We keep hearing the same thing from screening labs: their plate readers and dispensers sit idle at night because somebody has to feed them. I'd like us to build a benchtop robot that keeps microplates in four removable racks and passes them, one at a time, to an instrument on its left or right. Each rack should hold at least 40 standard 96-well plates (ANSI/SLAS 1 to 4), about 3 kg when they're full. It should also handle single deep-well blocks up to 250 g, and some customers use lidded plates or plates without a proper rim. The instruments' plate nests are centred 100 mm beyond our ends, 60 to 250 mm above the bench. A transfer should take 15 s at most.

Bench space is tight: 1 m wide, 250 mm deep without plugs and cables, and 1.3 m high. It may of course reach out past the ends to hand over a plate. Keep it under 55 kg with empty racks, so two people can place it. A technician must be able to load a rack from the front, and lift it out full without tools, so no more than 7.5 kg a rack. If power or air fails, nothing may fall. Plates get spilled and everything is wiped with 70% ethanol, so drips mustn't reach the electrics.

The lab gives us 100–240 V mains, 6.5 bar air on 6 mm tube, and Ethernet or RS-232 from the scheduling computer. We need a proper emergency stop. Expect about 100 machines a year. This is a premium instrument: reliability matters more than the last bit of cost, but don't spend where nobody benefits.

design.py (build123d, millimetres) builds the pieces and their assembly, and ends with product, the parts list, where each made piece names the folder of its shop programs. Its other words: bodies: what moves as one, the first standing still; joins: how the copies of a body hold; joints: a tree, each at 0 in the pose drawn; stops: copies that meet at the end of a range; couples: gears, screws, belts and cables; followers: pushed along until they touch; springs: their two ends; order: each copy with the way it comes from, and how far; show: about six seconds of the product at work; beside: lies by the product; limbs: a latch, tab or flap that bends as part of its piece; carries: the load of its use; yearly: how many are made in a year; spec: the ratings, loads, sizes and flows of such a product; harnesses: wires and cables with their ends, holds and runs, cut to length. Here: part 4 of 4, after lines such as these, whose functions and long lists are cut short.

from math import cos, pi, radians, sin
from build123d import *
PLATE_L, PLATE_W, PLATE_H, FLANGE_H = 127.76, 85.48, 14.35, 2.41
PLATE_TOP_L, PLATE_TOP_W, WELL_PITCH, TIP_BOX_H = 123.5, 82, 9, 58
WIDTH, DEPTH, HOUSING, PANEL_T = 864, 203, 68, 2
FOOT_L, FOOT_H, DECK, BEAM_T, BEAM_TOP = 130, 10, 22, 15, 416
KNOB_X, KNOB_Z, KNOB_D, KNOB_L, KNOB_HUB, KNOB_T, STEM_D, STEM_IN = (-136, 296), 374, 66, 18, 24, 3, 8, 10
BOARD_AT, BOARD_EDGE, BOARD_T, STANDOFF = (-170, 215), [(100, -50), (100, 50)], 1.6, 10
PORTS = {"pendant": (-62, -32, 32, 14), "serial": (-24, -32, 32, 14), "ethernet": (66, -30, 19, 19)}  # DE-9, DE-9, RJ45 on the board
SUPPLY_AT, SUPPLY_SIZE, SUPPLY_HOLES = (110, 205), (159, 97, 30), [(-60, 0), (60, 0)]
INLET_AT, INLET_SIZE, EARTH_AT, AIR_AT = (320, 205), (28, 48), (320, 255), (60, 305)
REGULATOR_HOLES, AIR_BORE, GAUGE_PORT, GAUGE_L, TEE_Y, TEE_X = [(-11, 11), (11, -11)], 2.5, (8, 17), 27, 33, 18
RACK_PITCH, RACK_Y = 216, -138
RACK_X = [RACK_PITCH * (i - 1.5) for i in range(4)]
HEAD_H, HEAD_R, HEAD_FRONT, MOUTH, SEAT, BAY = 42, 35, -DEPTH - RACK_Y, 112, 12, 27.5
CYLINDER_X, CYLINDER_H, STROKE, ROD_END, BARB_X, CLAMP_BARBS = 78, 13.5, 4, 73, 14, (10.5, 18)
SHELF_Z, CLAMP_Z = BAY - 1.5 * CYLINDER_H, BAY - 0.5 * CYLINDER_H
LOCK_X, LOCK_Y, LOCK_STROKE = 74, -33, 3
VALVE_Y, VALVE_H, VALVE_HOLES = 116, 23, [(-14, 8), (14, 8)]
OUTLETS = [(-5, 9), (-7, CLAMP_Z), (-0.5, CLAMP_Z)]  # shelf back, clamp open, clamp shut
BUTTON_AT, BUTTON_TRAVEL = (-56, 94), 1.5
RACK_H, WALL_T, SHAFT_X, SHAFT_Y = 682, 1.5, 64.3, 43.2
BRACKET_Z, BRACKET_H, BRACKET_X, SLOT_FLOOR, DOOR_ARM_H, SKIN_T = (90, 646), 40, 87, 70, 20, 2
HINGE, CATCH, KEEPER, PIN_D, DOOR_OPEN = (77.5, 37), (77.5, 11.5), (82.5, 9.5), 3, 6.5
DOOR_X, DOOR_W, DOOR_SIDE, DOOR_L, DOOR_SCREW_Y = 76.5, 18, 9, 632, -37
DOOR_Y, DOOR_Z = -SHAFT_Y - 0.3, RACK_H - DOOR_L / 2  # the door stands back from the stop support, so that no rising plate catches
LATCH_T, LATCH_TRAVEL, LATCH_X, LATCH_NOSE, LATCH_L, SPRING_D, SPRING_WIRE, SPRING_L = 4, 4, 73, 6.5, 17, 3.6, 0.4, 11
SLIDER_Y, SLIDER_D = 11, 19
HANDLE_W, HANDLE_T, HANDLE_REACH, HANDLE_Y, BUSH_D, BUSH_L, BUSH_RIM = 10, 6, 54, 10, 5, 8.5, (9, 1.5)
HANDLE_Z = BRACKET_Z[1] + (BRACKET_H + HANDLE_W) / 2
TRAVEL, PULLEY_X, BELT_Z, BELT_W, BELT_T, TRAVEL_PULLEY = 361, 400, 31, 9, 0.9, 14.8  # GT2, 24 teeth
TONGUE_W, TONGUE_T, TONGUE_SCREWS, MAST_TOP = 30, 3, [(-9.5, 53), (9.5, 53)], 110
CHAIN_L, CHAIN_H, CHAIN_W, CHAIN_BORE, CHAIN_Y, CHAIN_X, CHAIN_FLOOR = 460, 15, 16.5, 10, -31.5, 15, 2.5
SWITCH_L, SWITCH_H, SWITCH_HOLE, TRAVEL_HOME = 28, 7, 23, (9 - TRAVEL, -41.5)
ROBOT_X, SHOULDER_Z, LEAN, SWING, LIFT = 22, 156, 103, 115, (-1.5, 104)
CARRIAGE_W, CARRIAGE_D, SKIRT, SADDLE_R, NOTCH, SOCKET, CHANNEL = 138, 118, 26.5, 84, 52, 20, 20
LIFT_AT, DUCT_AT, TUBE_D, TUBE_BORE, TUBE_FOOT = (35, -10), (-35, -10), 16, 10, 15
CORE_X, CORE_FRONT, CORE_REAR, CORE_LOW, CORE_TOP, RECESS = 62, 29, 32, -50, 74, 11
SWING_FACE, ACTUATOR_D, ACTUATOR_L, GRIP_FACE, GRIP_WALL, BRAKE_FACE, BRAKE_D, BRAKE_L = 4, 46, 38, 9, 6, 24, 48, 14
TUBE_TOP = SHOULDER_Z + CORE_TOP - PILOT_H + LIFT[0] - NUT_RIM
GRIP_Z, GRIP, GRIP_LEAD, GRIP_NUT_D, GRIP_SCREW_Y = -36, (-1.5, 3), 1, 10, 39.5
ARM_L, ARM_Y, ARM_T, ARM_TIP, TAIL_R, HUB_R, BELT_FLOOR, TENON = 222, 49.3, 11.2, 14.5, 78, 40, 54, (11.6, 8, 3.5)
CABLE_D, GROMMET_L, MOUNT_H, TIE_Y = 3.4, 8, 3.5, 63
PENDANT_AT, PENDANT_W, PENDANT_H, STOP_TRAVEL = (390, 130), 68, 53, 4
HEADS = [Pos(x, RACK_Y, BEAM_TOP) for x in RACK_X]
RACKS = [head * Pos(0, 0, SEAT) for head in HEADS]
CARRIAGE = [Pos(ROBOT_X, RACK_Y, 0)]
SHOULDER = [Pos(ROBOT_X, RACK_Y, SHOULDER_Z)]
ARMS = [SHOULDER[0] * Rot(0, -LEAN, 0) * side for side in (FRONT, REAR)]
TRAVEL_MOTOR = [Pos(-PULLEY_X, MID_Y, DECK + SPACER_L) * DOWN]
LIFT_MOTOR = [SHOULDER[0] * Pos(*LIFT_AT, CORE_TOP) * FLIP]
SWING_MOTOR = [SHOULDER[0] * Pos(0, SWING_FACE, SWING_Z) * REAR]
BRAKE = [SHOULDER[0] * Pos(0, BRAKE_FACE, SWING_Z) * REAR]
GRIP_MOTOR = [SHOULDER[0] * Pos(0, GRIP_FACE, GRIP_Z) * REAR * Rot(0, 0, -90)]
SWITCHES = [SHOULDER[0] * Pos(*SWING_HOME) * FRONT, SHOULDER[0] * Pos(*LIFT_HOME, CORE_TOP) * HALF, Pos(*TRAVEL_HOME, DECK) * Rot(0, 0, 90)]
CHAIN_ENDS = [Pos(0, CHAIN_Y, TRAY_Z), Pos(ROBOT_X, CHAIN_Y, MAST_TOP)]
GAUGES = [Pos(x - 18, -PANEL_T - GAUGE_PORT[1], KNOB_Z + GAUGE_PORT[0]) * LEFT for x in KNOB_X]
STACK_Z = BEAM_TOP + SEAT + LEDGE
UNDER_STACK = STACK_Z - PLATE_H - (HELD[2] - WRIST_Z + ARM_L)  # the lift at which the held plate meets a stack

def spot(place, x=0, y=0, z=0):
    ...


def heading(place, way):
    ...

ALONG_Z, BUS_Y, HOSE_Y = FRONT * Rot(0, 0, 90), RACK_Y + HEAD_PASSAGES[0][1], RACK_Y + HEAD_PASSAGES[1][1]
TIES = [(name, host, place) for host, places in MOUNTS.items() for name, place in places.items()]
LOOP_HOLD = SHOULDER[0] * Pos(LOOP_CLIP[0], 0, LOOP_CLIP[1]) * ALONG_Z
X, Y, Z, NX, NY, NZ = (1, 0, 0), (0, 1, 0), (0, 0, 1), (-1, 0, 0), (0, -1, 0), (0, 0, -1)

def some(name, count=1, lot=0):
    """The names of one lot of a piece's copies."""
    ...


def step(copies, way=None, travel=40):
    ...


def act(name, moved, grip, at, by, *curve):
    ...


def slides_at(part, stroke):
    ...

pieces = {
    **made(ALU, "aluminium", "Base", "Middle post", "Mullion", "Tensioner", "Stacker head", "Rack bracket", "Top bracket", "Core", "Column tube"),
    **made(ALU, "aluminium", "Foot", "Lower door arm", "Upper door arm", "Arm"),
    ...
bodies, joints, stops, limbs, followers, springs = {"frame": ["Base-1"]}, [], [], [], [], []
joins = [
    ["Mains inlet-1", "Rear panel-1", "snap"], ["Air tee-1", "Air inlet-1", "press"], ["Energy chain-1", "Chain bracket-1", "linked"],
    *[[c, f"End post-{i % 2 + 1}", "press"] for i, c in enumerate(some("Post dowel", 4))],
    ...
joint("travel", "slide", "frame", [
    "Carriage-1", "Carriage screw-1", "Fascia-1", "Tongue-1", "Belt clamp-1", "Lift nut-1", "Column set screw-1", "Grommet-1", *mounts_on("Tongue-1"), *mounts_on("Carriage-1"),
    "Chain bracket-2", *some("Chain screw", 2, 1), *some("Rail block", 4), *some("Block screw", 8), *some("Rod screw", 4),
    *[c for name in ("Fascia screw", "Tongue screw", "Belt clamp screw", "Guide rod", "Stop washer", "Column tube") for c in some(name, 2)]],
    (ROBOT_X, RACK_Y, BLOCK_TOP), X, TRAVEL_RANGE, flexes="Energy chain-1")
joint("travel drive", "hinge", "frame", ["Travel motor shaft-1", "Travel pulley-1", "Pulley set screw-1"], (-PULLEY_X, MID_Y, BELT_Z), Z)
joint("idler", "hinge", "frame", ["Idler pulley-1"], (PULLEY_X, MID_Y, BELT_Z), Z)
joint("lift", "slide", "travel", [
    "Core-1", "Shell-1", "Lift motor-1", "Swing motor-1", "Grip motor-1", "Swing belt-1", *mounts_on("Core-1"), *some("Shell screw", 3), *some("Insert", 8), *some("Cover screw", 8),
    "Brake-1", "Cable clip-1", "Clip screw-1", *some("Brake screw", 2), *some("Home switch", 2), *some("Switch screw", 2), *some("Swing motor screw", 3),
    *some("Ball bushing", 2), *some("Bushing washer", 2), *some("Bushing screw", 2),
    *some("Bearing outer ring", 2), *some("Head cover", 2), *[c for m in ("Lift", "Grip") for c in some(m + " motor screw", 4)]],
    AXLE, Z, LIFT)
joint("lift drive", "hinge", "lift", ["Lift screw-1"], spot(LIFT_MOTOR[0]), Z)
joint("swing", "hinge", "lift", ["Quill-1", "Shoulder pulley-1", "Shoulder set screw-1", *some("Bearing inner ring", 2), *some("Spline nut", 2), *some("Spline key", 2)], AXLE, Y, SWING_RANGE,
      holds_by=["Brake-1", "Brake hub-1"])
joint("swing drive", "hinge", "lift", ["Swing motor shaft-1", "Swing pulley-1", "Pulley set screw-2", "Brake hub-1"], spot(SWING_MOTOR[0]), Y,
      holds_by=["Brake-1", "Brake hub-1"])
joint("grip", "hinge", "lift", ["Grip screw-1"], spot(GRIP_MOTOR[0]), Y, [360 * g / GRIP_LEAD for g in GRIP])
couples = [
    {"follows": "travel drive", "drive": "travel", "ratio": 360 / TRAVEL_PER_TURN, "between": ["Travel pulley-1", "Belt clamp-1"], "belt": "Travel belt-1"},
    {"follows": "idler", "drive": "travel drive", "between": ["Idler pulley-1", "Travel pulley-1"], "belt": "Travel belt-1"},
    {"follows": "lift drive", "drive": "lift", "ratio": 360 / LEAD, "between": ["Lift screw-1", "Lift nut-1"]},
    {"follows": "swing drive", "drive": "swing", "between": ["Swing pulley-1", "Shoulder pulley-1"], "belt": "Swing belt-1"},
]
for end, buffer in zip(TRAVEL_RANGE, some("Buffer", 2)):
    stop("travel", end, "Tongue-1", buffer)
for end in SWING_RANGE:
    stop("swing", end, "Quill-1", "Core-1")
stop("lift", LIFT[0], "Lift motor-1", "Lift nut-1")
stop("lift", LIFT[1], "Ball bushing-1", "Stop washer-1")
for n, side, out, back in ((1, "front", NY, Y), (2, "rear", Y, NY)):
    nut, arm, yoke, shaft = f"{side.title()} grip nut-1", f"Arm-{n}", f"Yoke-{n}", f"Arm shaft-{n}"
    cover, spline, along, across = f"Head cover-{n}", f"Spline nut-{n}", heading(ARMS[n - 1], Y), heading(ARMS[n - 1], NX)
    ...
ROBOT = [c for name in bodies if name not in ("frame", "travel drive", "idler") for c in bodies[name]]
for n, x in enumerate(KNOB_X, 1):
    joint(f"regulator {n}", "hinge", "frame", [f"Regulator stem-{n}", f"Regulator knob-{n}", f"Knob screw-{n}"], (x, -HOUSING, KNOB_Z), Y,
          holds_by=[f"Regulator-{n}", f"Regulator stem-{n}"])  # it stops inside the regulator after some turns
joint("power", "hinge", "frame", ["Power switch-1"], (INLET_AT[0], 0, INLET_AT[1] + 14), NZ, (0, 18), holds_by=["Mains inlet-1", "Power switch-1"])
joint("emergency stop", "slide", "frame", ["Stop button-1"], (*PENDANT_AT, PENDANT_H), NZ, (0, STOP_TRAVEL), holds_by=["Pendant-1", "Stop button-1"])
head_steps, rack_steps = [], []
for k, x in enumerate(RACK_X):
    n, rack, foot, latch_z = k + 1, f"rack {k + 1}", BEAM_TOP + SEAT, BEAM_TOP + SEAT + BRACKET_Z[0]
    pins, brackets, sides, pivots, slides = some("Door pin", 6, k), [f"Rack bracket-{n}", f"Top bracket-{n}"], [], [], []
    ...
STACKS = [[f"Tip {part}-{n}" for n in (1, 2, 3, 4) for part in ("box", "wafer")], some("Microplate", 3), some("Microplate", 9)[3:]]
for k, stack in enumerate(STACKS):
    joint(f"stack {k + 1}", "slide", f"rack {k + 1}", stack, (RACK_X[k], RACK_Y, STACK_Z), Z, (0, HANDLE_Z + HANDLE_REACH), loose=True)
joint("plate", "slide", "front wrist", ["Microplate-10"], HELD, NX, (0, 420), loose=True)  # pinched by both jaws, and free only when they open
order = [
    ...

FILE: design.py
    {**step(some("Panel screw", 12), NY, 12), "aside": dict.fromkeys(ROBOT, (-160, 0, 0))},
    *rack_steps, step(["Pendant-1", "Stop button-1"], Z),
    *[step(ware, Z, RACK_H) for stack in STACKS for ware in stack], step("Microplate-10", NX, 110),
]

# The wires and hoses. The earth stud is in the bare rear panel; frame and front panels are bonded by their screws, on masked seats.
OPEN_FRONT = "Panel screw-20"  # the housing is wired from the front, once its rear panel is on
ON_BENCH, OPEN_CORE = "Fascia screw-2", "Lift motor screw-4"  # the robot's cable is laid in the loose carriage, and plugged in before the shell goes on
TIED_AFTER = {"Carriage-1": ON_BENCH, "Tongue-1": ON_BENCH, "Core-1": OPEN_CORE}
HOLDS = {name: {"tie": f"Tie mount-{n}", "at": spot(place, 0, 0, MOUNT_H + 2.5), "along": heading(place, X), "after": TIED_AFTER.get(host, OPEN_FRONT)}
         for n, (name, host, place) in enumerate(TIES, 1)}
HOLDS["slot"] = {"tie": "Tongue-1", "at": spot(CARRIAGE[0], 0, TIE_Y, SKIRT + CABLE_D / 2), "along": Y}
HOLDS["loop"] = {"by": "Cable clip-1", "at": spot(LOOP_HOLD, z=3), "along": Z, "after": OPEN_CORE}
for n, name, after in ((1, "tray", OPEN_FRONT), (2, "flange", ON_BENCH)):
    HOLDS[name] = {"tie": f"Chain bracket-{n}", "at": spot(CHAIN_ENDS[n - 1], -4.5, 0, CHAIN_H / 2), "along": X, "after": after}
HOLDS["grommet"] = {"by": "Grommet-1", "at": spot(CARRIAGE[0], *DUCT_AT, TUBE_TOP - GROMMET_L / 2), "along": Z}
HOLDS["core back"] = {"by": "tape", "on": "Core-1", "at": spot(SHOULDER[0], 45, CORE_REAR + 1, 55), "along": X}
HOLDS["core side"] = {"by": "tape", "on": "Core-1", "at": spot(SHOULDER[0], CORE_X + 1, 0, 25), "along": NY}
COLOURS = {"GND": "black", "L": "brown", "N": "blue", "PE": "green-yellow", "+24V": "red", "HEAD24": "red", "ROBOT24": "red", "TRAVEL24": "red", "+5V": "orange",
           "CANH": "yellow", "SCL": "yellow", "CLAMP": "violet", "RED": "red", "GREEN": "green", "BLUE": "blue"}
MOTOR_BUS, HOSE = "ROBOT24 GND CANH CANL", [{"kind": "PU hose 4x2.5", "d": 4, "from": "a", "to": "b"}]


def socket(board, ref):
    return {"board": board, "ref": ref, "keyed": "label"}


def control(ref):
    return {**socket("Control board-1", ref), "after": OPEN_FRONT}


def terminal(copy, by, place, at, out, row=Z, **more):
    return {"on": copy, "by": by, "at": spot(place, *at), "out": heading(place, out), "row": heading(place, row), **more}


def wires(nets, size, amps, a="a", b="b", first=1):
    """Pin to pin, from that first pin of a on; the first two wires carry the load."""
    return [[net, f"{a}.{n + first - 1}", f"{b}.{n}", f"{size} {COLOURS.get(net, 'white')}", amps if n < 3 or net == "GND" else 0.05] for n, net in enumerate(nets.split(), 1)]


def harness(name, after, a, way, b, more_ends={}, more_runs=(), **content):
    """A run from end a to end b, past holds (names), with free lengths (numbers) and points where the fitter leads it."""
    runs = [["a", *way, "b"]] * bool(way) + list(more_runs)
    passed = [item for run in runs for item in (run["via"] if isinstance(run, dict) else run)]
    harnesses.append({"name": name, "after": after, "ends": {"a": a, "b": b, **more_ends}, "holds": {k: v for k, v in HOLDS.items() if k in passed}, "runs": runs, **content})


harnesses = []
SUPPLY, MAINS, AIR = [Pos(x, 0, z) for x, z in (SUPPLY_AT, INLET_AT, AIR_AT)]
harness("Mains", OPEN_FRONT, terminal("Mains inlet-1", "spade 4.8", MAINS, (0, -24, -10), NY, pitch=8), [85, "mains", 65],
        terminal("Power supply-1", "ferrule", SUPPLY, (SUPPLY_SIZE[0] / 2, -15, -10), X, pitch=7.6),
        {"stud": {"on": "Earth stud-1", "by": "ring M4", "at": (EARTH_AT[0], -PANEL_T, EARTH_AT[1]), "out": NX, "row": NY}}, [["stud", 115, "mains"]],
        wires=wires("L N PE", "0.75 mm2", 2) + [["PE", "a.3", "stud.1", "0.75 mm2 green-yellow"]])
harness("24 V", OPEN_FRONT, terminal("Power supply-1", "ferrule", SUPPLY, (-SUPPLY_SIZE[0] / 2, -24, 25), NX, pitch=7.6), [51, "post 230", 70],
        control("J7"), wires=wires("+24V GND", "AWG18", 4))
harness("Travel motor", OPEN_FRONT, control("J6"), [90, "travel", 120], terminal("Travel motor-1", "JST XH 4", TRAVEL_MOTOR[0], (0, 10, -78), NZ, X),
        wires=wires("TRAVEL24 GND CANH CANL", "AWG24", 1.3))
harness("Robot", ON_BENCH, control("J5"), [], terminal("Grip motor-1", "JST XH 4", GRIP_MOTOR[0], (14, 0, -30), X, Y, fitted_in_place=True, after=OPEN_CORE),
        {"swing": terminal("Swing motor-1", "JST XH 4", SWING_MOTOR[0], (0, ACTUATOR_D / 2, 4 - ACTUATOR_L), Y, X, fitted_in_place=True, after=OPEN_CORE),
         "lift": terminal("Lift motor-1", "JST XH 4", LIFT_MOTOR[0], (21, 0, -36), X, Y, fitted_in_place=True, after=OPEN_CORE)},
        [["a", 90, "post 160", 72, "feed", 90, (4, -14, 88), (-8, -29, 82), (-20, CHAIN_Y, 71), "tray"],
         {"via": ["tray", CHAIN_L + 39, "flange"], "chain": True},
         ["flange", 75, (ROBOT_X - 13, -40, MAST_TOP + 7), (ROBOT_X - 8, -50, 102), "mast", 52, "slot"],
         {"via": ["slot", 30, "channel", 242, spot(CARRIAGE[0], 0, 14, 36), spot(CARRIAGE[0], *DUCT_AT, 55), "grommet"], "cover": "sleeve"},
         ["grommet", 112, spot(SHOULDER[0], -46, -8, 90), "loop", 135, spot(SHOULDER[0], -38, -26, -16), spot(SHOULDER[0], -20, -24, -62), "b",
          115, spot(SHOULDER[0], 24, -35, -50), "core", 115, spot(SHOULDER[0], 30, -35, 80), spot(SHOULDER[0], 12, -35, 94), "swing", 65, spot(SHOULDER[0], -10, -20, 104), "lift"]],
        wires=wires(MOTOR_BUS, "AWG24 flex", 1.7) + wires(MOTOR_BUS, "AWG24 flex", 1.5, "b", "swing") + wires(MOTOR_BUS, "AWG24 flex", 0.7, "swing", "lift"))
harness("Switches and brake", OPEN_CORE, terminal("Lift motor-1", "JST GH 8", LIFT_MOTOR[0], (21, 0, -26), X, Y), [60, spot(SHOULDER[0], -14, 8, 90)],
        terminal("Home switch-2", "lead", SWITCHES[1], (SWITCH_L, 0, SWITCH_H / 2), X, Y, pitch=1),
        {"swing": terminal("Home switch-1", "lead", SWITCHES[0], (SWITCH_L, 0, SWITCH_H / 2), X, Y, pitch=1),
         "brake": terminal("Brake-1", "lead", BRAKE[0], (0, BRAKE_D / 2, BRAKE_L / 2), Y, X, pitch=1.2)},
        [["a", 70, spot(SHOULDER[0], -2, 15, 98), "brake"], ["a", 100, spot(SHOULDER[0], 4, 14, 90), spot(SHOULDER[0], 18, 35, 76), "core back", 70, "core side", 50, "swing"]],
        wires=wires("ROBOT24 GND LIFT_HOME", "AWG28", 0.01) + wires("ROBOT24 GND SWING_HOME", "AWG28", 0.01, b="swing", first=4)
        + wires("BRAKE GND", "AWG28", 0.2, b="brake", first=7))
harness("Travel switch", OPEN_FRONT, terminal("Travel motor-1", "JST GH 3", TRAVEL_MOTOR[0], (0, -10, -78), NZ, X), [75, "home", 80],
        terminal("Travel switch-1", "lead", SWITCHES[2], (SWITCH_L, 0, SWITCH_H / 2), X, Y, pitch=1), wires=wires("TRAVEL24 GND TRAVEL_HOME", "AWG28", 0.01))
PENDANT_PORT = Pos(BOARD_AT[0] + PORTS["pendant"][0], PANEL_T, BOARD_AT[1] + PORTS["pendant"][1])

harness("Pendant", "Pendant-1", terminal("Control board-1", "D-sub 9", PENDANT_PORT, (0, 0, 0), Y, X, ref="J8"),
        [780, spot(PENDANT_PORT, 0, 90, -35), spot(PENDANT_PORT, 40, 130, -160), (0, PENDANT_AT[1], 3)],
        terminal("Pendant-1", "lead", Pos(PENDANT_AT), (-PENDANT_W / 2 - 15, 0, 14), NX, Y, pitch=1.5),
        cables=[{"kind": "2x0.25 cable", "d": 4, "from": "a", "to": "b", "cores": [["HEAD24", "1", "1", "brown", 0.05], ["LOOP", "2", "2", "white", 0.05]]}])
for n, way in ((1, [90, "gauge 1", 80]), (2, [60, "top 200", 145, "top 60", 90, "gauge 2", 90, "post 270", 75])):
    harness(f"Pressure {n}", OPEN_FRONT, terminal(f"Pressure sensor-{n}", "lead", GAUGES[n - 1], (0, 0, GAUGE_L), Z, Y, pitch=1.2), way, control(f"J{11 + n}"),
            wires=wires(f"+5V GND AIR{n}", "AWG26", 0.01))
for n, x, way, s in ((1, KNOB_X[0], [70, "post 305", 130], -1), (2, KNOB_X[1], [121, "air 190", 145], 1)):
    harness(f"Air to regulator {n}", OPEN_FRONT, terminal("Air tee-1", "fitting", AIR, (TEE_X * s, -TEE_Y, 0), (s, 0, 0)), way,
            terminal(f"Regulator-{n}", "fitting", Pos(x, 0, KNOB_Z), (8, -33, -26), NZ, X), cables=HOSE)
BUS_WAYS = [[85, "beam -285", 130], [160, (RACK_X[1], BUS_Y - 3, 370)], [80, "beam 70", 100, "post 375", 135], [85, "beam 285", 124, "beam 165", 114, "beam 55", 104, "post 350", 100]]
AIR_WAYS = [[85, "air -240", 125], [150], [95, "air 185", 120], [150]]
CYLINDER_PORTS = [("shelf", "Air cylinder", BARB_X, SHELF_Z, 135), ("clamp open", "Clamp cylinder", CLAMP_BARBS[0], CLAMP_Z, 131),
                  ("clamp shut", "Clamp cylinder", CLAMP_BARBS[1], CLAMP_Z, 145)]
for k, head in enumerate(HEADS):
    n = k + 1
    board, fitted, valves, port = f"Sensor board-{n}", f"Sensor screw-{2 * n}", f"Valve block-{n}", [(-10, HOSE_Y, -26), NZ, X] if k % 2 else [(-26, HOSE_Y, -8), NX]
    harness(f"Head {n}", fitted, socket(board, "J1"), [*BUS_WAYS[k], f"port {n}", 60], control(f"J{n}"),
            wires=wires(f"+24V>HEAD24 +5V GND SCL SDA>SDA{n}", "AWG26", 0.4))
    harness(f"Air to head {n}", OPEN_FRONT, terminal(f"Regulator-{k // 2 + 1}", "fitting", Pos(KNOB_X[k // 2], 0, KNOB_Z), *port), AIR_WAYS[k],
            terminal(valves, "fitting", head, (0, VALVE_Y, -4), NZ, X), cables=HOSE)
    harness(f"Valves {n}", fitted, terminal(valves, "lead", head, (15, VALVE_Y - 10, 18), NY, X, pitch=1.5), [28], socket(board, "J2"),
            wires=wires("+24V CLAMP SHELF", "AWG28", 0.1))
    harness(f"Button {n}", fitted, terminal(f"Release switch-{n}", "lead", head, (*BUTTON_AT, HEAD_H - 16), NZ, Y, pitch=1.2), [55], socket(board, "J5"),
            wires=wires("+5V BUTTON +5V RED GREEN BLUE", "AWG28", 0.05))
    for i, (side, s) in enumerate((("Right", 1), ("Left", -1))):
        HOLDS[f"{side} bay {n}"] = {"by": "tape", "on": f"Stacker head-{n}", "at": spot(head, s * 99, 45, BAY - 0.8), "along": Y}
        harness(f"{side} lock {n}", fitted, terminal(f"Lock solenoid-{2 * k + i + 1}", "lead", head, (s * (LOCK_X + 20), LOCK_Y + 7, CLAMP_Z), (s, 0, 0), pitch=1.2),
                [82, spot(head, s * 102, 0, CLAMP_Z), f"{side} bay {n}", 115, spot(head, s * 76, 88, CYLINDER_H)],
                socket(board, f"J{3 + i}"), wires=wires(f"+24V LOCK_{side[0]}", "AWG28", 0.13))
        for (part, cylinder, x, z, length), (y, height) in zip(CYLINDER_PORTS, OUTLETS):
            harness(f"Air to {side.lower()} {part} {n}", fitted, terminal(valves, "fitting", head, (s * 25, VALVE_Y + y, height), (s, 0, 0)), [length],
                    terminal(f"{cylinder}-{2 * k + i + 1}", "fitting", head, (s * (CYLINDER_X + x), 15, z), Y), cables=HOSE)

product = {
    "name": "Four-rack robotic microplate handler",
    "yearly": 100,
    "pieces": pieces, "bodies": bodies, "joins": joins, "joints": joints, "stops": stops, "couples": couples,
    "limbs": limbs, "followers": followers, "springs": springs, "order": order, "harnesses": harnesses,
    "beside": ["Pendant-1"],
    "show": [
        {"move": {"swing": LEAN, "travel": RACK_X[2] - ROBOT_X, **slides_at("shelf", STROKE)}, "seconds": 1.2},
        {"move": {"lift": UNDER_STACK}, "seconds": 0.8}, {"move": slides_at("clamp", STROKE), "seconds": 0.3},
        {"move": {"lift": UNDER_STACK + PLATE_H, "stack 3": PLATE_H}, "seconds": 0.4}, {"move": {"lift": UNDER_STACK, "stack 3": 0}, "seconds": 0.4},
        {"move": slides_at("clamp", 0), "seconds": 0.3}, {"move": {"lift": 0}, "seconds": 0.8},
        {"move": {"swing": LEAN + 95, "travel": 160}, "seconds": 1.1}, {"move": {"swing": 0, "travel": -250}, "seconds": 1.6}],
    "carries": [{"on": some("Rack gripper", 2, 3), "newtons": 35}, {"on": some("Shelf", 2, 3), "newtons": 35},
                {"on": some("Jaw", 2), "newtons": 35, "way": heading(ARMS[0], NY)},  # the same, along the arms, which then stand upright
                {"on": some("Jaw", 2), "newtons": 3}],  # a full deep-well block
    "spec": {
        "size": [WIDTH, None, BEAM_TOP + SEAT + RACK_H], "grams": 48800, "volts": 230, "watts": 150, "bar": 6.5, "range_c": [4, 40],
        "mates": [["Microplate-10", "SBS plate"], ["Microplate-10", "wells 96"], ["Tip box-4", "SBS plate"], ["Rack gripper-7", "SBS nest"]],
        "wetted": [], "meets": ["water", "ethanol"],
        "work": [{"drive": "travel drive", "by": "motor", "out": "travel", "travel": 2 * TRAVEL, "newtons": 30, "rated": 700},
                 {"drive": "lift drive", "by": "motor", "out": "lift", "travel": LIFT[1] - LIFT[0], "newtons": 35, "rated": 250},
                 {"drive": "swing drive", "by": "motor", "out": "swing", "travel": 2 * SWING, "newtons": 3 * ARM_L, "rated": 800},
                 {"drive": "grip", "by": "motor", "out": "front yoke", "travel": GRIP[1] - GRIP[0], "newtons": 45, "rated": 60}],
        "flows": [{"of": "air", "bar": 6.5, "in": spot(AIR, y=5), "out": spot(HEADS[2], CYLINDER_X + CLAMP_BARBS[1], 8, CLAMP_Z), "bore": 1.5}],
        "loads": [{"on": "Handle-4", "newtons": 65, "way": Z}],
        "acts": [
            act("switch on", "power", "Power switch-1", (INLET_AT[0] + 6, 5.4, INLET_AT[1] + 14), ["the bought switch's snap action"], (0, 1), (7, 5), (10, -1), (18, 3)),
            act("raise the rack's handle", "handle 1", "Handle-1", spot(RACKS[0], 0, HANDLE_Y + HANDLE_REACH, HANDLE_Z), ["its weight"], (0, 0.8), (45, 0.6), (90, 0.1)),
            *[entry for m, side, s in ((1, "right", 1), (2, "left", -1)) for entry in (
                act(f"slide the {side} latch", f"{side} latch 1", f"Latch-{m}", spot(RACKS[0], s * 90, SLIDER_Y, BRACKET_Z[0]), [f"Latch spring-{m}"], (0, 2), (LATCH_TRAVEL, 4)),
                act(f"thumb the {side} post aside", f"{side} door 1", f"Door-{m}", spot(RACKS[0], s * (DOOR_X - DOOR_W), DOOR_Y - WALL_T, DOOR_Z), ["hinge friction"], (0, 0.3), (DOOR_OPEN, 0.2)))],
            act("lift", "stack 2", "Microplate-1", (RACK_X[1], RACK_Y - PLATE_TOP_W / 2, STACK_Z + 8), ["the weight of three plates"], (0, 1.6), (100, 1.6)),
            act("key press", "release 4", "Release button-4", spot(HEADS[3], *BUTTON_AT, HEAD_H + BUTTON_TRAVEL + 1), ["the bought switch's spring"], (0, 1), (1, 3), (BUTTON_TRAVEL, 4)),
            act("lift", "rack 4", "Top bracket-4", spot(RACKS[3], BRACKET_X, HANDLE_Y, BRACKET_Z[1]), ["the rack's weight"], (0, 28), (HEAD_H - SEAT, 28)),
            act("strike the stop button", "emergency stop", "Stop button-1", (*PENDANT_AT, PENDANT_H + 34), ["the bought switch's latch"], (0, 5), (2, 25), (STOP_TRAVEL, 10))],
    },
}
